**Kick-off: small swing-type air gripper**

We supply pneumatic components to machine builders, who bolt them to their own handling arms. Several of them need a compact two-finger gripper whose fingers swing on pivots: double acting, in the 20 mm bore size. They add their own jaws, valve and flow controls. Plan on 3,000 a year. It is a middle-priced product: cost matters, but a gripper that stops a customer's line costs us more.

**Performance**
- Filtered, unlubricated air at 0.1 to 0.7 MPa, rated at 0.5 MPa; proof pressure 1.05 MPa.
- At least 20 N closing force per finger at 0.5 MPa, 30 mm from its pivot.
- Holds a 0.2 kg workpiece by friction alone, at a coefficient of 0.2 with a fourfold reserve.
- The angle between the fingers runs from at least 10° converging to at least 25° spread.
- Up to 180 cycles a minute.

**Limits**
- 50 x 30 mm across when closed, 60 mm across the spread fingers, 80 mm long in any position.
- 220 g at most, since it rides on a moving arm.
- Dry indoor cells at 5 to 50 °C, without chips or coolant.

**What it must fit**
- M5 mounting screws on three faces. Base: two on a diagonal, 35 by 16 mm apart. One broad face: two, 30 mm apart, 25 mm from the base. One narrow side: two, 16 mm apart, 17.5 mm from the base.
- Two M5 air ports to ISO 16030 on the other narrow side, each with a flat 9 mm across for the fitting's gasket.
- Customers' jaws: two M4 screws per finger, 10 mm apart, the outer one 4 mm from the tip.
- Our magnetic switches, one in each narrow side. They slide in from the base along a track 5.2 mm wide and 10 mm deep, behind a 4 mm neck about halfway down.

Processes and suppliers are open.

The designer's answer:

**What the grip asks of the lever**

Holding 0.2 kg with the fourfold reserve takes 0.2 x 9.81 x 4 / (2 x 0.2) = 19.6 N per finger, so the payload and the 20 N target are one demand. With the cylinder below and the fingers' arms reaching inward to its rod, the push opens the fingers and the pull, the weaker stroke, closes them. With a 9.94 mm rod, the 20 mm piston pulls 118 N at 0.5 MPa and pushes 157 N.

I allow 8 N for seal drag and 5% for the pins. Each finger then gets 55 N on its lever, and 20 N at 30 mm needs a lever of 20 x 30 / (55 x 0.95) = 11.5 mm. I take 15 mm. That gives 55 x 15 x 0.95 / 30 = 26 N closing and, by the same sum, 35 N opening. The torque is lowest with the fingers parallel, so these are the minimum figures.

Each finger swings from 6° in to 15° out. The stroke is 15 x (tan 6° + tan 15°) = 5.6 mm.

**One pin for two fingers**

Two links between rod and fingers would work, but they add two links and two pins, each with its own play. Two full-width arms that stop at the centre line, each on its own rod pin, are simpler. To leave 3 mm of fork beyond each pin, though, the lever shrinks to 12 mm and the closing force to 21 N. That leaves almost nothing over the target, and moving the pivots out to win the 3 mm back takes the body to its 50 mm limit and the spread fingers to 59 mm, against 60.

Instead the arms pass each other. Each finger is an L whose arm thins to 4.35 mm along one flank and reaches 3 mm past the centre. The flat end of the rod, 3 mm thick, stands between the arms with 0.11 mm to each. One 4 mm cross pin drives both forks. The two fingers are the same piece, one turned half round. The price is that each arm is pushed off its mid-plane, so the cheeks of the body have to guide the finger sideways. It runs 11.92 mm wide in a 12 mm slot.

**Steel where the pin bears**

The cross pin is 8 mm long, so that it passes the 10 mm rod guide on assembly. After its chamfer it bears on only 2.1 mm of each arm. At 0.7 MPa and full spread an arm takes 220 / 2 / cos 15° = 114 N. A 2 mm radius on a flat steel face then gives √(114 x 115,400 / (π x 2.1 x 2)) = about 1,000 MPa of contact pressure. 6061 aluminium would dent, so the fingers are 16MnCr5, milled from bar, case-hardened round the eye and fork, and ground there. A drilled root lets the grinding wheel run out of the fork.

The pivot is easy by comparison. With 110 N at the arm and 55 N at the jaw, the eye carries about 123 N over 4 x 11.3 mm, or 2.7 MPa on average. It runs directly on a ground 4 mm roller. An M3 set screw in the back cheek locks each roller.

**A body cut from a section**

The switch tracks have a neck, so milling them from solid means undercutting both sides of every body. At 3,000 a year, about 150 m of section, an extrusion die in 6063 gives both tracks with the outline. The 50 mm length is bored, slotted, drilled, tapped and hard anodised. At 45 x 26 mm, 2.5 mm of wall is left between bore and track, and 2.1 mm at the undercut by the lower duct. Proof pressure stresses that to 1.05 x 10.4 / 2.1 = 5 MPa. Behind the circlip's groove 1.5 mm is left, but that lies outside the seal.

The finger slot is wider than the tracks and removes them above 32.5 mm, so the 7 mm cheeks are solid. The ports lie 7.5 mm either side of the track's centre line, which leaves just the 9 mm flat for each gasket. They are staggered: the lower one towards the back, the upper one towards the front. On the opposite sides the lower port would run into a base screw hole and the upper one into a back hole.

**Guiding the rod without a bush**

The 7.5 mm wall between bore and slot holds a lip seal in a groove, with guide lands of 2.3 and 2.1 mm. A pressed bush would be replaceable, but it is one more piece and one more bore. The sideways pushes of the two forks cancel, apart from a small twist that the rod's flats take against the arms, so I let the ground stainless rod run on the hard-anodised wall, with 0.03 mm a side. A split acetal ring on the piston guides the other end.

**Getting the seals in whole**

The bore opens at the base. A flanged cap would cover the face that bolts to the machine, so a plug sits inside, held by a 21 mm circlip. At proof pressure it pushes with 1.05 x 314 = 330 N. On the groove's shoulder, 33.8 mm² less a sixth for the circlip's gap and eyes, that makes 12 MPa.

The mouth is 21 mm wide. The cap's O-ring (20.6 mm) and the piston packing (20.4 mm) pass it and the circlip groove untouched, then enter the bore over a 20° cone. The lower duct opens in a 20.8 mm undercut, so the packing clears its edge. The mouth also serves customers as a centring recess, 1.5 mm deep.

**The piston as a bench-built stack**

A single M4 bolt clamps piston, magnet holder and rod. The ring magnet sits between the first two with 0.1 mm of play, so the bolt never squeezes it. Piston and holder are turned aluminium, which doesn't divert the magnet's field. From the magnet's rim to the floor of a switch track is 3 mm.

Both ends of the stroke land on the same 1.5 mm nitrile ring, die cut from sheet. One is stretched onto the rod and one is held in the cap.

**Air and switches**

Inside there are no hoses or cables. Each port feeds its end of the bore through a 1.5 mm duct. At 180 cycles a minute the piston averages 34 mm/s, so the air in the duct averages 314 / 1.77 x 0.034 = 6 m/s. The lower port opens the fingers and the upper one closes them.

**Assembly and service**

1. Fold the greased rod seal into its groove.
2. Press the cross pin into the rod, build the piston stack on the bench, holding the rod by its flats, and push it in from the base.
3. Fit the cap with its O-ring and bumper, then the circlip.
4. Slide each finger in from its side until its fork takes the cross pin.
5. Push in the pivot rollers, lock them, and stick on the label.

All running faces are greased for life, because the air brings no oil. Service goes in reverse: fingers out first, then circlip, cap and piston.

**Check against the brief**

- Closing force: met by calculation, 26 N against 20 N. With 16 N of seal drag it is still 24 N.
- Payload: met 30 mm from the pivot with the jaw faces parallel, 2 x 26 x 0.2 / 4 = 2.6 N, or 0.27 kg. Longer jaws hold less: 0.2 kg is reached at 55 x 15 x 0.95 / 19.6 = 40 mm.
- Angle: met, 12° converging to 30° spread, where 10° and 25° are asked.
- Size: met, 45 x 26.1 mm with the label, 53.4 mm across the spread fingers, 72.1 mm long at most; the limits are 50 x 30, 60 and 80 mm.
- Mass: met by estimate, 190 g of the 220 g allowed.
- Mounting holes, port threads, jaw threads and switch tracks: met as specified. The ports' 9 mm flats are met only on paper: 4.5 mm is left on each side of the port, between the track's rounded lip and the body's rounded corner, so any tolerance cuts into them. The section needs smaller radii there before the die is ordered. Whether the magnet trips the switches reliably is to be tested.
- 0.1 MPa supply: to be tested. The piston pulls 24 N there, against an estimated 16 N to start after a rest.
- 0.7 MPa and proof pressure: the stresses in the cylinder wall and the circlip's groove, 5 and 12 MPa, are low against the section's yield strength of some 160 MPa; leakage to be tested.
- 180 cycles a minute and 5 to 50 °C: to be tested, above all for wear in the forks and rod guide.
- Cost: not costed. Prices for the die, the machining and the bought parts at 3,000 a year are needed before release.

One weak spot I don't accept: the grip goes when the air goes, as there is no spring or brake, and a moving arm can then throw the workpiece at someone. The instructions therefore warn of this and call for a pilot-operated check valve with a manual vent in the customer's line to the upper port. The valve shuts the closing air in when the supply fails, and the vent lets it out before anyone reaches between the fingers. How long the valve holds the grip and whether it still opens at 0.1 MPa have to be tested before release.

Weak spots I accept, the last one subject to the wear test:
- The finger slot is open, which suits a cell without chips but no dirtier place.
- The rod guide is short and part of the body, so a worn one means a new body. With the fingers closed, the rod's full diameter reaches only 0.8 mm into the upper land.
- The contact pressure at the cross pin calls for a sound hardened case. If an off-centre workpiece meets only one finger, that arm takes the whole piston force, 220 N when opening: the pressure rises by √2 to about 1,400 MPa, and the cross pin is pushed sideways with 220 x tan 15° = 59 N. It then stands 24.4 mm above the piston's acetal ring, and the upper edge of the rod guide only 13.1 mm, so the guide gets 59 x 24.4 / 13.1 = 110 N sideways. Whether it stands that is still open: the wear test must include off-centre grips, and if the guide scores, the body needs a pressed bush after all.

design.py (build123d, millimetres) builds the pieces and their assembly, and ends with product, the parts list, where each made piece names the folder of its shop programs. Its other words: bodies: what moves as one, the first standing still; joins: how the copies of a body hold; joints: a tree, each at 0 in the pose drawn; flexible: thin and springy; stops: copies that meet at the end of a range; loops: pins that close a linkage; order: each copy with the way it comes from, and how far; show: about six seconds of the product at work; along: threaded on before the wire is fixed; yearly: how many are made in a year; spec: the ratings, loads, sizes and flows of such a product; drives: what moves each axis; tools: tool points with their payload.

FILE: design.py
"""Swing-type air hand, 20 mm bore, double acting: one piston swings two lever fingers."""

import math

from build123d import *


# Threads, ISO metric coarse
PITCH = {3: 0.5, 4: 0.7, 5: 0.8}
RUN_OUT = 2  # pitches of plain hole under a blind thread
DRILL_ANGLE = 140
SINK = 0.2  # countersink beyond a thread's major diameter
LEAD_ANGLE = 30  # lead-in that a seal passes
LEAD_IN = 0.3  # chamfer of bores, pilots and spigots
EDGE_BREAK = 0.2

# Body: a length of extruded section
BODY_W, BODY_T, BODY_H = 45, 26, 50
BODY_R = 1
TOP_CHAMFER, BASE_CHAMFER = 0.4, 0.3  # round the cheeks, round the base
SLOT_W = 12
SLOT_Z = 32.5  # floor of the finger slot
TRACK_W, TRACK_DEPTH, TRACK_R = 5.2, 10, 1  # track for a sensor switch, one in each narrow side
RIB_X, RIB_GAP, RIB_TOP, RIB_FOOT, RIB_R = 17.8, 4, 0.8, 2.8, 0.4  # ribs that keep the switch in its track
PIVOT_X, PIVOT_Z = 15, 39.5
PIVOT_D, PIVOT_L = 4, 25.8  # needle roller to DIN 5402, a push fit in the cheeks

# Cylinder
BORE_D = 20
BORE_END_Z = 25
SEAT_D = 21  # centring recess of the base; the cap's seal (20.6) and the piston's (20.4) pass it and its groove untouched
CLIP_Z, CLIP_T, CLIP_GROOVE_D, CLIP_GROOVE_W = 1.5, 1, 22, 1.1  # groove to DIN 472, 21 x 1
MOUTH_ANGLE = 20  # cone from the circlip's groove into the bore: it leads both seals in and stops the cap
RELIEF_D, RELIEF_W = 20.8, 1.8  # undercut with coned flanks, in which the lower duct opens clear of the piston's seal
GUIDE_D = 10  # rod guide
GLAND_Z, GLAND_D, GLAND_W = 27.6, 13, 2.5  # groove to JIS B 2406 P10, for a mini-Y rod packing

# Mounting holes and ports, all M5
MOUNT = 5
BASE_HOLE_X, BASE_HOLE_Y = 17.5, 8
BASE_HOLE_DEPTH = 10
BACK_HOLE_X, BACK_HOLE_Z = 15, 25
BACK_HOLE_DEPTH = 7
SIDE_HOLE_Y, SIDE_HOLE_Z, SIDE_HOLE_DEPTH = 8, 17.5, 8  # in the left side
PORT, PORT_DEPTH = 5, 5  # M5 x 0.8 air ports to ISO 16030; the gasket seals on the right side itself, flat for 9 round each
PORT_Y, OPEN_PORT_Z, CLOSE_PORT_Z = 7.5, 7.5, 24
DUCT_D, DUCT_END_X = 1.5, 5.5  # drilling from each port into the bore
LOCK, LOCK_L = 3, 5  # set screw on each pivot pin
LOCK_Y = (BODY_T + SLOT_W) / 4  # middle of the back cheek
LOCK_DEPTH = 7

# Finger: an L-shaped lever about its pivot, with one thin arm that passes the other finger's
CLOSED_ANGLE = 6  # inward lean with the piston on the cap's bumper
FINGER_W, FINGER_L = 7, 32.5
FINGER_T = SLOT_W - 0.08  # ground, runs between the hard-anodised cheeks
TIP_R, CROOK_R, FLANK_CHAMFER = 0.4, 3, 0.15
ARM_OVER, ARM_L, SHOULDER_L = 5, 18, 9.5
ARM_UNDER, ARM_T, ARM_ROOT_R = 4.5, 4.35, 0.5
HEEL_R = 3
EYE_D = PIVOT_D + 0.04  # ground, runs on the pivot pin
DRIVE_PIN_D, DRIVE_PIN_L = 4, 8  # roller to DIN 5402, short enough to pass the rod's guide and seal
FORK_W, FORK_LEAD = DRIVE_PIN_D + 0.04, 0.5
FORK_ROOT_X, FORK_ROOT_D = 13.8, 4.2  # drilled run-out for the wheel that grinds the fork
JAW, JAW_END, JAW_PITCH = 4, 4, 10  # two M4 holes for the user's jaw

# Bumpers, one at each end of the stroke
BUMPER_D, BUMPER_BORE, BUMPER_T = 14, 9, 1.5

# End cap, from its outer face, and circlip
CAP_HEAD_D = SEAT_D - 0.3
CAP_D, CAP_T = BORE_D - 0.1, 4.3
CAP_PLAY = 0.2  # between the circlip and the bore's cone
CAP_GROOVE_Z, CAP_GROOVE_D, CAP_GROOVE_W = 1.6, 17.6, 1.9
CAP_FLOOR = 2.5  # under the bumper
POCKET_FLOOR_D, POCKET_LIP_D = BUMPER_D + 0.6, BUMPER_D - 0.4  # dovetailed pocket that keeps the bumper
CLIP_WIDE, CLIP_NARROW = 2.4, 1.3
CLIP_LUG_D, CLIP_EYE_D, CLIP_EYE_R, CLIP_EYE_ANGLE = 4.2, 2, 8.9, 30
CLIP_TURN = 200  # where its gap lies, from +X

# Seals
CAP_SEAL = (17.5, 1.5)  # O-ring JIS S18, bore and cord, squeezed 20%
PACKING_BORE, PACKING_W, PACKING_GRIP = 14, 2.24, 0.2  # low-friction piston packing, and how far its crown gives in the bore
PACKING_FOOT, PACKING_WAIST, PACKING_CROWN = 1.2, 0.9, 1.6
LIP_H, LIP_T, LIP_FLARE, LIP_NOTCH = 2, 0.5, 0.2, 1.2  # mini-Y rod packing, lips toward the air

# Piston, from its stop face up
PISTON_D = BORE_D - 0.4  # only the wear ring and the packing touch the bore
BOSS_D, BOSS_L = 13, 1.8  # meets the cap's bumper and keeps the piston's face open to the air
LOWER_LAND, UPPER_LAND = 0.9, 0.8  # on each side of the packing
SEAL_GROOVE_D, SEAL_GROOVE_W = PACKING_BORE, 2.5
RING_T, RING_W, RING_GAP = 1, 2, 1  # split wear ring, shut in by the magnet
RING_SEAT_D = BORE_D - 2 * RING_T - 0.1
MAGNET_D, MAGNET_BORE, MAGNET_T = 19, 12, 2.5
MAGNET_PLAY = 0.1  # the bolt doesn't clamp the magnet
HUB_D, HUB_L = MAGNET_BORE - 0.15, 1.8
PILOT_D, PILOT_DEPTH = 7, 2.6
BOLT, BOLT_L, BOLT_HOLE_D = 4, 10, 4.3  # ISO 4762 M4
WASHER_D, WASHER_BORE, WASHER_T = 7, 4.5, 1  # bonded seal for M4, shuts the bolt's hole
BOLT_SEAT_D, BOLT_SEAT_DEPTH = 8, 5.4
SEAL_GROOVE_Z = BOSS_L + LOWER_LAND
RING_Z = SEAL_GROOVE_Z + SEAL_GROOVE_W + UPPER_LAND
HUB_Z = RING_Z + RING_W
PISTON_L = HUB_Z + HUB_L

# Magnet holder, clamped between the piston's hub and the rod's shoulder
HOLDER_D, HOLDER_WEB = MAGNET_D, 0.8
HOLDER_HUB_L = MAGNET_T + MAGNET_PLAY - HUB_L  # locates it in the magnet
BUMPER_SEAT_D, BUMPER_SEAT_DEPTH = BUMPER_D + 1, 0.7  # leaves the bumper room to bulge
HOLDER_T = HOLDER_HUB_L + HOLDER_WEB + BUMPER_SEAT_DEPTH

# Piston rod, from its shoulder
ROD_D = GUIDE_D - 0.06  # ground, runs in the hard-anodised guide
ROD_LEAD = 0.5  # cone that opens the packing's lip
NECK_D = BUMPER_BORE + 0.2  # the bumper is stretched onto it and shut in by the holder
SPIGOT_D, SPIGOT_L = PILOT_D - 0.04, 3.9
ROD_THREAD_DEPTH = 8
TANG_D, TANG_T, TANG_UNDER, TANG_OVER, TANG_CHAMFER = 8, 3, 6.2, 4, 0.5  # flat end between the two arms; a fixture holds it while the bolt is tightened
DRIVE_HOLE_D = DRIVE_PIN_D - 0.03  # reamed, the roller is pressed in

# Name label, blank
LABEL_W, LABEL_H, LABEL_T, LABEL_R, LABEL_Z = 22, 12, 0.1, 1, 7.6

# Heights in the closed gripper
CAP_Z = CLIP_Z + CLIP_T
MOUTH_Z = CLIP_Z + CLIP_GROOVE_W
PISTON_Z = CAP_Z + CAP_FLOOR + BUMPER_T
HOLDER_Z = PISTON_Z + PISTON_L
ROD_Z = HOLDER_Z + HOLDER_HUB_L + HOLDER_WEB
DRIVE_Z = PIVOT_Z - PIVOT_X * math.tan(math.radians(CLOSED_ANGLE))
ROD_PIN_Z = DRIVE_Z - ROD_Z
TANG_Z = ROD_PIN_Z - TANG_UNDER
ROD_L = ROD_PIN_Z + TANG_OVER
STROKE = round(BORE_END_Z - ROD_Z - BUMPER_T, 2)
PARALLEL = PIVOT_Z - DRIVE_Z  # stroke at which the fingers stand parallel
SWING = CLOSED_ANGLE + math.degrees(math.atan2(STROKE - PARALLEL, PIVOT_X))  # each finger from 6 degrees in to 15 out: -12 to +30 between the two

# Hole patterns of the body
PIVOTS = [(side * PIVOT_X, PIVOT_Z) for side in (-1, 1)]  # x, z
BASE_HOLES = [(side * BASE_HOLE_X, -side * BASE_HOLE_Y) for side in (-1, 1)]  # x, y
BACK_HOLES = [(side * BACK_HOLE_X, BACK_HOLE_Z) for side in (-1, 1)]  # x, z
SIDE_HOLES = [(side * SIDE_HOLE_Y, SIDE_HOLE_Z) for side in (-1, 1)]  # y, z
PORTS = [(PORT_Y, OPEN_PORT_Z), (-PORT_Y, CLOSE_PORT_Z)]  # y, z
JAW_HOLES = [FINGER_L - JAW_END, FINGER_L - JAW_END - JAW_PITCH]  # along the finger

ON_BASE = (Align.CENTER, Align.CENTER, Align.MIN)


def drill_point(d):
    return d / 2 / math.tan(math.radians(DRILL_ANGLE / 2))


def lead_length(step, angle=LEAD_ANGLE):
    """Length of a seal's lead-in that rises by step."""
    return step / math.tan(math.radians(angle))


def turned(*outline):
    """A solid of revolution about Z from its half section (radius, z)."""
    with BuildPart() as part:
        with BuildSketch(Plane.XZ) as section:
            Polygon(*outline, align=None)
        revolve(section.sketch, Axis.Z)
    return part.part


def tapped_hole(size, depth):
    """A blind, countersunk thread over its tap drill, along -Z from the face."""
    r, core = size / 2, size - PITCH[size]
    drilled = depth + RUN_OUT * PITCH[size]
    return turned((0, 0), (r + SINK, 0), (r, -SINK), (r, -depth), (core / 2, -depth), (core / 2, -drilled), (0, -drilled - drill_point(core)))


def through_hole(d, length, sink):
    """A hole along Z, centred on the origin and chamfered at both mouths."""
    r, end = d / 2, length / 2
    return turned((0, -end), (r + sink, -end), (r, sink - end), (r, end - sink), (r + sink, end), (0, end))


def circles(part, d, z):
    """The round edges of diameter d at height z."""
    return part.edges().filter_by(GeomType.CIRCLE).filter_by(lambda e: abs(e.radius - d / 2) < 1e-4 and abs(e.arc_center.Z - z) < 1e-4)


def body_section():
    """The extruded section, with a ribbed sensor track in each narrow side."""
    floor = BODY_W / 2 - TRACK_DEPTH
    wall = [(floor, TRACK_W / 2), (RIB_X - RIB_FOOT / 2, TRACK_W / 2), (RIB_X - RIB_TOP / 2, RIB_GAP / 2),
            (RIB_X + RIB_TOP / 2, RIB_GAP / 2), (RIB_X + RIB_FOOT / 2, TRACK_W / 2), (BODY_W / 2, TRACK_W / 2)]
    with BuildSketch() as section:
        RectangleRounded(BODY_W, BODY_T, BODY_R)
        with PolarLocations(0, 2):
            Polygon(*[(x, -y) for x, y in wall], *wall[::-1], align=None, mode=Mode.SUBTRACT)
        fillet(section.vertices().filter_by(lambda v: abs(v.Y) < TRACK_W and abs(v.X) > floor + TRACK_R), RIB_R)
        fillet(section.vertices().filter_by(lambda v: abs(v.X) < floor + TRACK_R), TRACK_R)
    return section.sketch


def bore_outline():
    """(radius, z) from the base up: recess, cone, the cap seal's land, the lower duct's undercut, and the piston's track."""
    seat, relief, bore = SEAT_D / 2, RELIEF_D / 2, BORE_D / 2
    low, high, flank = OPEN_PORT_Z - RELIEF_W / 2, OPEN_PORT_Z + RELIEF_W / 2, lead_length(relief - bore)
    return [(seat + LEAD_IN, 0), (seat, LEAD_IN), (seat, MOUTH_Z), (bore, MOUTH_Z + lead_length(seat - bore, MOUTH_ANGLE)),
            (bore, low - flank), (relief, low), (relief, high), (bore, high + flank), (bore, BORE_END_Z)]


def make_body():
    with BuildPart() as body:
        extrude(body_section(), BODY_H)

        # finger slot, and the broken edges of cheeks and base
        with Locations((0, 0, SLOT_Z)):
            Box(BODY_W, SLOT_W, BODY_H - SLOT_Z, align=ON_BASE, mode=Mode.SUBTRACT)
        chamfer(body.edges().filter_by(Axis.Z).filter_by(lambda e: abs(abs(e.center().Y) - SLOT_W / 2) < 1e-4), TOP_CHAMFER)
        chamfer(body.edges().group_by(Axis.Z)[-1], TOP_CHAMFER)
        chamfer(body.edges().group_by(Axis.Z)[0].filter_by(lambda e: abs(e.center().Y) > TRACK_W), BASE_CHAMFER)

        # cylinder bore and rod guide, with the grooves for the circlip and the rod's packing
        guide = GUIDE_D / 2
        add(turned((0, 0), *bore_outline(), (guide + LEAD_IN, BORE_END_Z), (guide, BORE_END_Z + LEAD_IN), (guide, SLOT_Z - LEAD_IN),
                   (guide + LEAD_IN, SLOT_Z), (0, SLOT_Z)), mode=Mode.SUBTRACT)
        for z, d, width in ((CLIP_Z, CLIP_GROOVE_D, CLIP_GROOVE_W), (GLAND_Z, GLAND_D, GLAND_W)):
            with Locations((0, 0, z)):
                Cylinder(d / 2, width, align=ON_BASE, mode=Mode.SUBTRACT)

        # pivot holes through both cheeks, and a set screw's thread into each
        with Locations(*[Plane((x, 0, z), z_dir=(0, 1, 0)) for x, z in PIVOTS]):
            add(through_hole(PIVOT_D, BODY_T, LEAD_IN), mode=Mode.SUBTRACT)
        with Locations(*[Plane((side * BODY_W / 2, LOCK_Y, PIVOT_Z), z_dir=(side, 0, 0)) for side in (-1, 1)]):
            add(tapped_hole(LOCK, LOCK_DEPTH), mode=Mode.SUBTRACT)

        # mounting holes in the base, the back and the left side
        with Locations(*[Plane((x, y, 0), z_dir=(0, 0, -1)) for x, y in BASE_HOLES]):
            add(tapped_hole(MOUNT, BASE_HOLE_DEPTH), mode=Mode.SUBTRACT)
        with Locations(*[Plane((x, BODY_T / 2, z), z_dir=(0, 1, 0)) for x, z in BACK_HOLES]):
            add(tapped_hole(MOUNT, BACK_HOLE_DEPTH), mode=Mode.SUBTRACT)
        with Locations(*[Plane((-BODY_W / 2, y, z), z_dir=(-1, 0, 0)) for y, z in SIDE_HOLES]):
            add(tapped_hole(MOUNT, SIDE_HOLE_DEPTH), mode=Mode.SUBTRACT)

        # air ports, and the duct into each end of the bore
        with Locations(*[Plane((BODY_W / 2, y, z), z_dir=(1, 0, 0)) for y, z in PORTS]):
            add(tapped_hole(PORT, PORT_DEPTH), mode=Mode.SUBTRACT)
        with Locations(*[Plane((DUCT_END_X, y, z), z_dir=(1, 0, 0)) for y, z in PORTS]):
            Cylinder(DUCT_D / 2, BODY_W / 2 - DUCT_END_X, align=ON_BASE, mode=Mode.SUBTRACT)
    return body.part


def finger_outline():
    """The lever seen along its pivot: the finger along +Y, its arm along +X."""
    side = FINGER_W / 2
    with BuildSketch() as outline:
        Polygon((-side, -ARM_UNDER), (ARM_L, -ARM_UNDER), (ARM_L, ARM_OVER), (side, ARM_OVER), (side, FINGER_L), (-side, FINGER_L), align=None)
        fillet(outline.vertices().sort_by_distance((-side, -ARM_UNDER))[0], HEEL_R)
        fillet(outline.vertices().sort_by_distance((side, ARM_OVER))[0], CROOK_R)
        fillet(outline.vertices().group_by(Axis.Y)[-1] + outline.vertices().group_by(Axis.X)[-1], TIP_R)
    return outline.sketch


def make_finger():
    with BuildPart() as finger:
        extrude(Plane.XZ * finger_outline(), FINGER_T / 2, both=True)
        chamfer(finger.faces().filter_by(Axis.Y).edges(), FLANK_CHAMFER)

        # beyond the shoulder only the thin arm is left
        with BuildSketch():
            with Locations((SHOULDER_L, ARM_T - FINGER_T / 2)):
                RectangleRounded(ARM_L, FINGER_T, ARM_ROOT_R, align=Align.MIN)
        extrude(amount=FINGER_L, both=True, mode=Mode.SUBTRACT)

        # open fork for the drive pin, with its drilled root and flared mouth
        with BuildSketch(Plane.XZ):
            with Locations((FORK_ROOT_X, 0)):
                Circle(FORK_ROOT_D / 2)
                Rectangle(ARM_L, FORK_W, align=(Align.MIN, Align.CENTER))
            with Locations((ARM_L, 0)):
                RegularPolygon(FORK_W / 2 + FORK_LEAD, 4)
        extrude(amount=FINGER_T, mode=Mode.SUBTRACT)

        # pivot eye and jaw threads
        with Locations(Plane.XZ):
            add(through_hole(EYE_D, FINGER_T, LEAD_IN), mode=Mode.SUBTRACT)
        with Locations(*[Plane((0, 0, z), z_dir=(1, 0, 0)) for z in JAW_HOLES]):
            add(through_hole(JAW, FINGER_W, SINK), mode=Mode.SUBTRACT)
    return finger.part


def make_piston_rod():
    with BuildPart() as rod:
        r, spigot, neck, tang = ROD_D / 2, SPIGOT_D / 2, NECK_D / 2, TANG_D / 2
        add(turned((0, -SPIGOT_L), (spigot - LEAD_IN, -SPIGOT_L), (spigot, lead_length(LEAD_IN) - SPIGOT_L), (spigot, 0),
                   (neck - EDGE_BREAK, 0), (neck, EDGE_BREAK), (neck, BUMPER_T), (r, BUMPER_T),
                   (r, TANG_Z - lead_length(ROD_LEAD)), (r - ROD_LEAD, TANG_Z),
                   (tang, TANG_Z), (tang, ROD_L - TANG_CHAMFER), (tang - TANG_CHAMFER, ROD_L), (0, ROD_L)))

        # two flats that let the fingers' arms pass, and the drive pin's hole across them
        with Locations(*[Plane((0, side * TANG_T / 2, TANG_Z + ROD_L / 2), x_dir=(1, 0, 0), z_dir=(0, side, 0)) for side in (-1, 1)]):
            Box(ROD_D, ROD_L, ROD_D, align=ON_BASE, mode=Mode.SUBTRACT)
        with Locations(Plane((0, 0, ROD_PIN_Z), z_dir=(0, 1, 0))):
            add(through_hole(DRIVE_HOLE_D, TANG_T, EDGE_BREAK), mode=Mode.SUBTRACT)

        # thread for the piston bolt
        with Locations(Plane((0, 0, -SPIGOT_L), z_dir=(0, 0, -1))):
            add(tapped_hole(BOLT, ROD_THREAD_DEPTH), mode=Mode.SUBTRACT)
    return rod.part


def make_piston():
    with BuildPart() as piston:
        # stop boss, lands, the wear ring's seat and the magnet's hub
        for d, start, end in ((BOSS_D, 0, BOSS_L), (PISTON_D, BOSS_L, RING_Z), (RING_SEAT_D, RING_Z, HUB_Z), (HUB_D, HUB_Z, PISTON_L)):
            with Locations((0, 0, start)):
                Cylinder(d / 2, end - start, align=ON_BASE)

        # packing groove
        with BuildSketch(Plane.XY.offset(SEAL_GROOVE_Z)):
            Circle(BORE_D / 2)
            Circle(SEAL_GROOVE_D / 2, mode=Mode.SUBTRACT)
        extrude(amount=SEAL_GROOVE_W, mode=Mode.SUBTRACT)

        # bolt seat from below, pilot for the rod from above
        with Locations(Plane((0, 0, 0), z_dir=(0, 0, -1))):
            CounterBoreHole(BOLT_HOLE_D / 2, BOLT_SEAT_D / 2, BOLT_SEAT_DEPTH)
        with Locations((0, 0, PISTON_L)):
            Hole(PILOT_D / 2, PILOT_DEPTH)

        for d, z in ((BOSS_D, 0), (BOLT_SEAT_D, 0), (PISTON_D, BOSS_L), (RING_SEAT_D, HUB_Z), (HUB_D, PISTON_L), (PILOT_D, PISTON_L)):
            chamfer(circles(piston, d, z), LEAD_IN)
    return piston.part


def make_magnet_holder():
    with BuildPart() as holder:
        Cylinder(HUB_D / 2, HOLDER_HUB_L, align=ON_BASE)
        with Locations((0, 0, HOLDER_HUB_L)):
            Cylinder(HOLDER_D / 2, HOLDER_T - HOLDER_HUB_L, align=ON_BASE)

        # the bumper's seat and the rod's pilot
        with Locations((0, 0, HOLDER_T)):
            CounterBoreHole(PILOT_D / 2, BUMPER_SEAT_D / 2, BUMPER_SEAT_DEPTH)

        for d, z in ((HUB_D, 0), (PILOT_D, HOLDER_T - BUMPER_SEAT_DEPTH)):
            chamfer(circles(holder, d, z), LEAD_IN)
        for d, z in ((HOLDER_D, HOLDER_HUB_L), (HOLDER_D, HOLDER_T), (BUMPER_SEAT_D, HOLDER_T)):
            chamfer(circles(holder, d, z), EDGE_BREAK)
    return holder.part


def cap_outline():
    """(radius, z) from the outer face in: the head behind the circlip, its cone, and the plug."""
    head, plug = CAP_HEAD_D / 2, CAP_D / 2
    cone = [(r, MOUTH_Z - CAP_Z - CAP_PLAY + lead_length(SEAT_D / 2 - r, MOUTH_ANGLE)) for r in (head, plug)]
    return [(head, 0), *cone, (plug, CAP_T - LEAD_IN), (plug - LEAD_IN, CAP_T)]


def pocket_outline():
    """(radius, z) of the bumper's pocket, from its chamfered mouth to its floor."""
    lip = POCKET_LIP_D / 2
    return [(lip + LEAD_IN, CAP_T), (lip, CAP_T - LEAD_IN), (POCKET_FLOOR_D / 2, CAP_FLOOR)]


def make_end_cap():
    with BuildPart() as cap:
        add(turned((0, 0), *cap_outline(), *pocket_outline(), (0, CAP_FLOOR)))

        # seal groove
        with BuildSketch(Plane.XY.offset(CAP_GROOVE_Z)):
            Circle(SEAT_D / 2)
            Circle(CAP_GROOVE_D / 2, mode=Mode.SUBTRACT)
        extrude(amount=CAP_GROOVE_W, mode=Mode.SUBTRACT)
    return cap.part


def make_bumper():
    with BuildPart() as bumper:
        Cylinder(BUMPER_D / 2, BUMPER_T, align=ON_BASE)
        Hole(BUMPER_BORE / 2)
    return bumper.part


def make_label():
    with BuildPart() as label:
        with BuildSketch():
            RectangleRounded(LABEL_W, LABEL_H, LABEL_R)
        extrude(amount=LABEL_T)
    return label.part


# Bought parts

def make_magnet():
    with BuildPart() as magnet:
        Cylinder(MAGNET_D / 2, MAGNET_T, align=ON_BASE)
        Hole(MAGNET_BORE / 2)
    return magnet.part


def make_sealing_washer():
    with BuildPart() as washer:
        Cylinder(WASHER_D / 2, WASHER_T, align=ON_BASE)
        Hole(WASHER_BORE / 2)
    return washer.part


def make_circlip():
    """Internal circlip as it sits in its groove, with the gap toward +X."""
    r, angle = CLIP_GROOVE_D / 2, math.radians(CLIP_EYE_ANGLE)
    eyes = [Vector(math.cos(angle), side * math.sin(angle)) * CLIP_EYE_R for side in (-1, 1)]
    with BuildPart() as clip:
        with BuildSketch():
            Circle(r)
            with Locations(((CLIP_WIDE - CLIP_NARROW) / 2, 0)):
                Circle(r - (CLIP_WIDE + CLIP_NARROW) / 2, mode=Mode.SUBTRACT)
            Polygon((0, 0), (r, -r * math.tan(angle)), (r, r * math.tan(angle)), align=None, mode=Mode.SUBTRACT)
            for eye in eyes:
                SlotCenterPoint(eye + Vector(CLIP_LUG_D / 2, 0), eye, CLIP_LUG_D)
            Circle(r, mode=Mode.INTERSECT)
            with Locations(*eyes):
                Circle(CLIP_EYE_D / 2, mode=Mode.SUBTRACT)
        extrude(amount=CLIP_T)
    return clip.part


def make_o_ring(bore, cord):
    with BuildPart() as ring:
        Torus((bore + cord) / 2, cord / 2)
    return ring.part


def make_piston_seal():
    """Double-acting pneumatic packing, as it stands in its groove outside the bore: a foot, a thin waist and a round crown."""
    foot, crown = PACKING_BORE / 2, BORE_D / 2 + PACKING_GRIP - PACKING_CROWN / 2
    with BuildPart() as packing:
        with BuildSketch(Plane.XZ):
            with Locations((foot, 0)):
                RectangleRounded(PACKING_FOOT, PACKING_W, PACKING_FOOT / 3, align=(Align.MIN, Align.CENTER))
                Rectangle(crown - foot, PACKING_WAIST, align=(Align.MIN, Align.CENTER))
            with Locations((crown, 0)):
                Circle(PACKING_CROWN / 2)
        revolve(axis=Axis.Z)
    return packing.part


def make_rod_seal():
    """Mini-Y packing with its lips free, hanging from its heel."""
    inner, outer = GUIDE_D / 2, GLAND_D / 2
    inner_lip, outer_lip, root = inner - LIP_FLARE, outer + LIP_FLARE, LIP_NOTCH - LIP_H
    return turned((inner, 0), (inner, root), (inner_lip, -LIP_H), (inner_lip + LIP_T, -LIP_H), ((inner + outer) / 2, root),
                  (outer_lip - LIP_T, -LIP_H), (outer_lip, -LIP_H), (outer, root), (outer, 0))


def make_wear_ring():
    """As it sits on the piston, with its split toward -X, away from the ducts."""
    with BuildPart() as ring:
        Cylinder(RING_SEAT_D / 2 + RING_T, RING_W, align=ON_BASE)
        Hole(RING_SEAT_D / 2)
        Box(BORE_D, RING_GAP, RING_W, align=(Align.MAX, Align.CENTER, Align.MIN), mode=Mode.SUBTRACT)
    return ring.part


def make_pin(d, length):
    with BuildPart() as pin:
        Cylinder(d / 2, length, align=ON_BASE)
        chamfer(pin.edges().filter_by(GeomType.CIRCLE), LEAD_IN)
    return pin.part


def make_set_screw():
    """ISO 4026 M3, hexagon socket 1.5."""
    with BuildPart() as screw:
        with Locations((0, 0, -LOCK_L)):
            Cylinder(LOCK / 2, LOCK_L, align=ON_BASE)
        chamfer(circles(screw, LOCK, -LOCK_L), 0.36)
        with BuildSketch():
            RegularPolygon(1.5 / 2, 6, major_radius=False)
        extrude(amount=-1.6, mode=Mode.SUBTRACT)
    return screw.part


def make_piston_bolt():
    """ISO 4762 M4, head 7 x 4, hexagon socket 3."""
    with BuildPart() as bolt:
        Cylinder(7 / 2, BOLT, align=ON_BASE)
        with Locations((0, 0, -BOLT_L)):
            Cylinder(BOLT / 2, BOLT_L, align=ON_BASE)
        chamfer(circles(bolt, 7, BOLT) + circles(bolt, BOLT, -BOLT_L), 0.4)
        with BuildSketch(Plane.XY.offset(BOLT)):
            RegularPolygon(3 / 2, 6, major_radius=False)
        extrude(amount=-2.2, mode=Mode.SUBTRACT)
    return bolt.part


if __name__ == "__main__":
    finger, pivot_pin, set_screw, bumper = make_finger(), make_pin(PIVOT_D, PIVOT_L), make_set_screw(), make_bumper()
    lock_x, bolt_z = PIVOT_X + PIVOT_D / 2 + LOCK_L, PISTON_Z + BOLT_SEAT_DEPTH - WASHER_T
    assembly = Compound(children=[
        Location((0, 0, 0)) * make_body(),  # Body-1
        Location((-PIVOT_X, 0, PIVOT_Z), (0, CLOSED_ANGLE, 0)) * finger,  # Finger-1
        Location((PIVOT_X, 0, PIVOT_Z), (0, -CLOSED_ANGLE, 180)) * finger,  # Finger-2
        *[Location((x, PIVOT_L / 2, z), (90, 0, 0)) * pivot_pin for x, z in PIVOTS],  # Pivot pin
        *[Location((side * lock_x, LOCK_Y, PIVOT_Z), (0, side * 90, 0)) * set_screw for side in (-1, 1)],  # Set screw
        Location((0, 0, ROD_Z)) * make_piston_rod(),  # Piston rod-1
        Location((0, DRIVE_PIN_L / 2, ROD_Z + ROD_PIN_Z), (90, 0, 0)) * make_pin(DRIVE_PIN_D, DRIVE_PIN_L),  # Drive pin-1
        Location((0, 0, PISTON_Z)) * make_piston(),  # Piston-1
        Location((0, 0, bolt_z), (180, 0, 0)) * make_piston_bolt(),  # Piston bolt-1
        Location((0, 0, bolt_z)) * make_sealing_washer(),  # Sealing washer-1
        Location((0, 0, PISTON_Z + HUB_Z)) * make_magnet(),  # Magnet-1
        Location((0, 0, HOLDER_Z)) * make_magnet_holder(),  # Magnet holder-1
        *[Location((0, 0, z)) * bumper for z in (ROD_Z, CAP_Z + CAP_FLOOR)],  # Bumper
        Location((0, 0, PISTON_Z + RING_Z)) * make_wear_ring(),  # Wear ring-1
        Location((0, 0, PISTON_Z + SEAL_GROOVE_Z + SEAL_GROOVE_W / 2)) * make_piston_seal(),  # Piston seal-1
        Location((0, 0, GLAND_Z + GLAND_W)) * make_rod_seal(),  # Rod seal-1
        Location((0, 0, CAP_Z)) * make_end_cap(),  # End cap-1
        Location((0, 0, CAP_Z + CAP_GROOVE_Z + CAP_GROOVE_W / 2)) * make_o_ring(*CAP_SEAL),  # Cap seal-1
        Location((0, 0, CLIP_Z), (0, 0, CLIP_TURN)) * make_circlip(),  # Circlip-1
        Location((0, -BODY_T / 2, LABEL_Z), (90, 0, 0)) * make_label(),  # Label-1
    ])

# Ratings: 0.1 to 0.7 MPa, 0.5 MPa rated, 180 cycles a minute.
# At 0.5 MPa the piston pushes 157 N and pulls 118 N: 1.18 N m a finger opening and 0.89 N m closing, before friction.
# The two greased packings take an estimated 8 N of that, and 16 N to start after a rest; it pulls 24 N at 0.1 MPa and 35 N at 0.15.
# With 5% lost in the pins, a finger has 35 N opening and 26 N closing at 0.5 MPa, 30 mm from its pivot.
# Grease: lithium soap, NLGI 2, for life, on the bore, the rod, all seals, the wear ring, the pins and the fingers' flanks.
RATED_MPA, MOST_MPA, PROOF_MPA, CYCLES = 0.5, 0.7, 1.05, 180
GRIP_N, GRIP_REACH, PAYLOAD_KG = 20, 30, 0.2  # least closing force of a finger, so far from its pivot
PUSH_AREA = math.pi / 4 * BORE_D ** 2
PULL_AREA = PUSH_AREA - math.pi / 4 * ROD_D ** 2
SIN, COS = math.sin(math.radians(CLOSED_ANGLE)), math.cos(math.radians(CLOSED_ANGLE))
DRIVE_POINT = [0, 0, ROD_Z + ROD_PIN_Z]


def grip_point(side):
    """On a finger's inner face, at its outer jaw hole."""
    return [side * (PIVOT_X - JAW_HOLES[0] * SIN - FINGER_W / 2 * COS), 0, PIVOT_Z + JAW_HOLES[0] * COS - FINGER_W / 2 * SIN]


NITRILE = {"material": "rubber NBR", "finish": "black rubber"}

product = {
    "name": "Swing-type pneumatic gripper, 20 mm bore, double acting",
    "yearly": 3000,
    "pieces": {
        "Body": {"folder": "body", "material": "aluminium 6063-T6", "finish": "anodised aluminium"},
        "Finger": {"folder": "finger", "material": "case-hardening steel 16MnCr5", "finish": "steel"},
        "Piston rod": {"folder": "piston_rod", "material": "stainless steel 303", "finish": "stainless steel"},
        "Piston": {"folder": "piston", "material": "aluminium 6061-T6", "finish": "anodised aluminium"},
        "Magnet holder": {"folder": "magnet_holder", "material": "aluminium 6061-T6", "finish": "aluminium"},
        "End cap": {"folder": "end_cap", "material": "aluminium 6061-T6", "finish": "anodised aluminium"},
        "Bumper": {"folder": "bumper", "material": "rubber NBR", "finish": "black rubber"},
        "Label": {"folder": "label", "material": "PET", "finish": "#e6e6ee plastic"},
        "Pivot pin": {"bought": f"needle roller DIN 5402 {PIVOT_D} x {PIVOT_L}, hardened and ground", "material": "bearing steel 100Cr6", "finish": "blackened steel", "grams": 2.55},
        "Drive pin": {"bought": f"cylindrical roller DIN 5402 {DRIVE_PIN_D} x {DRIVE_PIN_L}, hardened and ground", "material": "bearing steel 100Cr6", "finish": "steel", "grams": 0.78},
        "Set screw": {"bought": f"ISO4026 M{LOCK}x{LOCK_L}", "finish": "blackened steel"},
        "Piston bolt": {"bought": f"ISO4762 M{BOLT}x{BOLT_L}", "finish": "stainless steel"},
        "Magnet": {"bought": f"rubber-bonded ferrite ring magnet {MAGNET_D} x {MAGNET_BORE} x {MAGNET_T}, poled axially", "material": "ferrite", "finish": "dark grey plastic", "grams": 1.6},
        "Circlip": {"bought": f"internal circlip DIN 472 {SEAT_D} x {CLIP_T}, nickel plated", "material": "spring steel", "finish": "nickel", "grams": 0.9, "flexible": True},
        "Sealing washer": {"bought": f"self-centring bonded washer {WASHER_BORE} x {WASHER_D} x {WASHER_T}", "material": "stainless steel 304", "finish": "stainless steel", "grams": 0.12},
        "Wear ring": {"bought": f"split piston wear ring {BORE_D} x {BORE_D - 2 * RING_T} x {RING_W}", "material": "acetal (POM)", "finish": "white plastic", "grams": 0.17},
        "Piston seal": {"bought": f"low-friction pneumatic piston packing, double acting, PSD type {BORE_D} x {PACKING_BORE} x {PACKING_W}, greased", **NITRILE, "grams": 0.3},
        "Rod seal": {"bought": f"pneumatic rod lip seal, mini-Y type {GUIDE_D} x {GLAND_D} x {LIP_H}, greased", **NITRILE, "grams": 0.12},
        "Cap seal": {"bought": "ORING {}x{}".format(*CAP_SEAL), **NITRILE},
    },
    "bodies": {
        "body": ["Body-1"],
        "piston": ["Piston-1", "Piston rod-1", "Drive pin-1", "Piston bolt-1", "Magnet-1", "Magnet holder-1", "Bumper-1", "Piston seal-1", "Wear ring-1", "Sealing washer-1"],
        "left finger": ["Finger-1"],
        "right finger": ["Finger-2"],
    },
    "joins": [
        ["Drive pin-1", "Piston rod-1", "press"],
        ["Bumper-1", "Piston rod-1", "press"],
        ["Bumper-2", "End cap-1", "press"],
        ["Piston bolt-1", "Piston rod-1", "glue"],  # thread locker, 1.5 N m
        ["Set screw-1", "Body-1", "glue"],  # thread locker, 0.6 N m
        ["Set screw-2", "Body-1", "glue"],
        ["Label-1", "Body-1", "glue"],  # self-adhesive
    ],
    "joints": [
        {"name": "stroke", "type": "slide", "on": "body", "moves": "piston", "at": [0, 0, BORE_END_Z], "axis": [0, 0, 1], "range": [0, STROKE]},
        {"name": "left swing", "type": "hinge", "on": "body", "moves": "left finger", "at": [-PIVOT_X, 0, PIVOT_Z], "axis": [0, -1, 0], "range": [0, SWING]},
        {"name": "right swing", "type": "hinge", "on": "body", "moves": "right finger", "at": [PIVOT_X, 0, PIVOT_Z], "axis": [0, 1, 0], "range": [0, SWING]},
    ],
    "loops": [
        {"between": ["left finger", "piston"], "type": "slot", "at": DRIVE_POINT, "axis": [0, 1, 0], "along": [COS, 0, -SIN]},
        {"between": ["right finger", "piston"], "type": "slot", "at": DRIVE_POINT, "axis": [0, 1, 0], "along": [-COS, 0, -SIN]},
    ],
    "stops": [
        {"joint": "stroke", "at": 0, "between": ["Piston-1", "Bumper-2"]},
        {"joint": "stroke", "at": STROKE, "between": ["Bumper-1", "Body-1"]},
    ],
    # Supply: air only, from the user's 5/2 valve and flow controls. The lower port opens the fingers and the upper port closes them.
    # There is no electric part: the magnet trips the user's switches in the two sensor tracks.
    "drives": [{"joint": "stroke", "by": ["Body-1", "Piston-1"], "rated": round(RATED_MPA * PULL_AREA), "peak": round(MOST_MPA * PULL_AREA), "speed": round(2 * STROKE * CYCLES / 60)}],
    "tools": [{"on": "Finger-1", "at": grip_point(-1), "payload_kg": PAYLOAD_KG}],
    "order": [
        {"put": ["Body-1"]},
        {"put": ["Rod seal-1"], "from": [0, 0, 1], "travel": 30},  # greased and folded into its groove, lips toward the bore
        {"group": "rod", "steps": [
            {"put": ["Piston rod-1"]},
            {"put": ["Drive pin-1"], "from": [0, -1, 0], "travel": 15},  # pressed in until it is centred
            {"put": ["Bumper-1"], "from": [0, 0, -1], "travel": 10}]},
        {"group": "bolt", "steps": [{"put": ["Piston bolt-1"]}, {"put": ["Sealing washer-1"], "from": [0, 0, 1], "travel": 15}]},
        {"group": "piston unit", "steps": [
            {"put": ["Piston-1"]},
            {"put": ["Piston seal-1"], "from": [0, 0, -1], "travel": 10},  # greased, in a greased groove
            {"put": ["Wear ring-1"], "from": [0, 0, 1], "travel": 10},
            {"put": ["Magnet-1"], "from": [0, 0, 1], "travel": 10},
            {"put": ["Magnet holder-1"], "from": [0, 0, 1], "travel": 10},
            {"put": ["@rod"], "from": [0, 0, 1], "travel": 15},
            {"put": ["@bolt"], "from": [0, 0, -1], "travel": 20}]},  # tightened on the bench, against the tang's flats
        {"put": ["@piston unit"], "from": [0, 0, -1], "travel": 45},  # greased, into the greased bore, with the flats along the slot
        {"group": "cap", "steps": [
            {"put": ["End cap-1"]},
            {"put": ["Cap seal-1"], "from": [0, 0, 1], "travel": 10},  # greased
            {"put": ["Bumper-2"], "from": [0, 0, 1], "travel": 10}]},
        {"put": ["@cap"], "from": [0, 0, -1], "travel": 12},
        {"put": ["Circlip-1"], "from": [0, 0, -1], "travel": 8},  # squeezed by its eyes
        {"put": ["Finger-1"], "from": [-COS, 0, SIN], "travel": 30},  # eye, fork and flanks greased
        {"put": ["Finger-2"], "from": [COS, 0, SIN], "travel": 30},
        {"put": ["Pivot pin-1", "Pivot pin-2"], "from": [0, -1, 0], "travel": 30},
        {"put": ["Set screw-1"], "from": [-1, 0, 0], "travel": 10},
        {"put": ["Set screw-2"], "from": [1, 0, 0], "travel": 10},
        {"put": ["Label-1"], "from": [0, -1, 0], "travel": 10},
    ],
    "show": [
        {"move": {"stroke": STROKE}, "seconds": 1.2},
        {"move": {"stroke": PARALLEL}, "seconds": 1},
        {"move": {"stroke": PARALLEL}, "seconds": 0.8},
        {"move": {"stroke": STROKE}, "seconds": 1},
        {"move": {"stroke": 0}, "seconds": 1},
        {"move": {"stroke": STROKE}, "seconds": 0.5},
        {"move": {"stroke": 0}, "seconds": 0.5},
    ],
    "spec": {
        "size": [BODY_W, BODY_T, PIVOT_Z + FINGER_L],
        "grams": 190,
        "mates": [["Body-1", "M5"], ["Finger-1", "M4"], ["Finger-2", "M4"]],
        "work": [{"drive": "stroke", "by": "fluid", "out": swing, "travel": SWING, "newtons": GRIP_N * GRIP_REACH, "rated": round(RATED_MPA * PULL_AREA)} for swing in ("left swing", "right swing")],
        "loads": [{"in": "Body-1", "bar": 10 * PROOF_MPA}, {"joint": "stroke", "newtons": round(MOST_MPA * PUSH_AREA)},
                  *[{"on": finger, "newtons": round(MOST_MPA * PULL_AREA / 2 * PIVOT_X / JAW_HOLES[0]), "way": [side, 0, 0], "at": grip_point(side)}
                    for finger, side in (("Finger-1", -1), ("Finger-2", 1))]],
        "flows": [{"of": "air", "bar": 10 * MOST_MPA, "in": [BODY_W / 2 - 2, y, z], "out": [0, BORE_D / 2 - 1, end], "bore": DUCT_D}
                  for (y, z), end in zip(PORTS, (OPEN_PORT_Z, BORE_END_Z - 2))],
    },
}
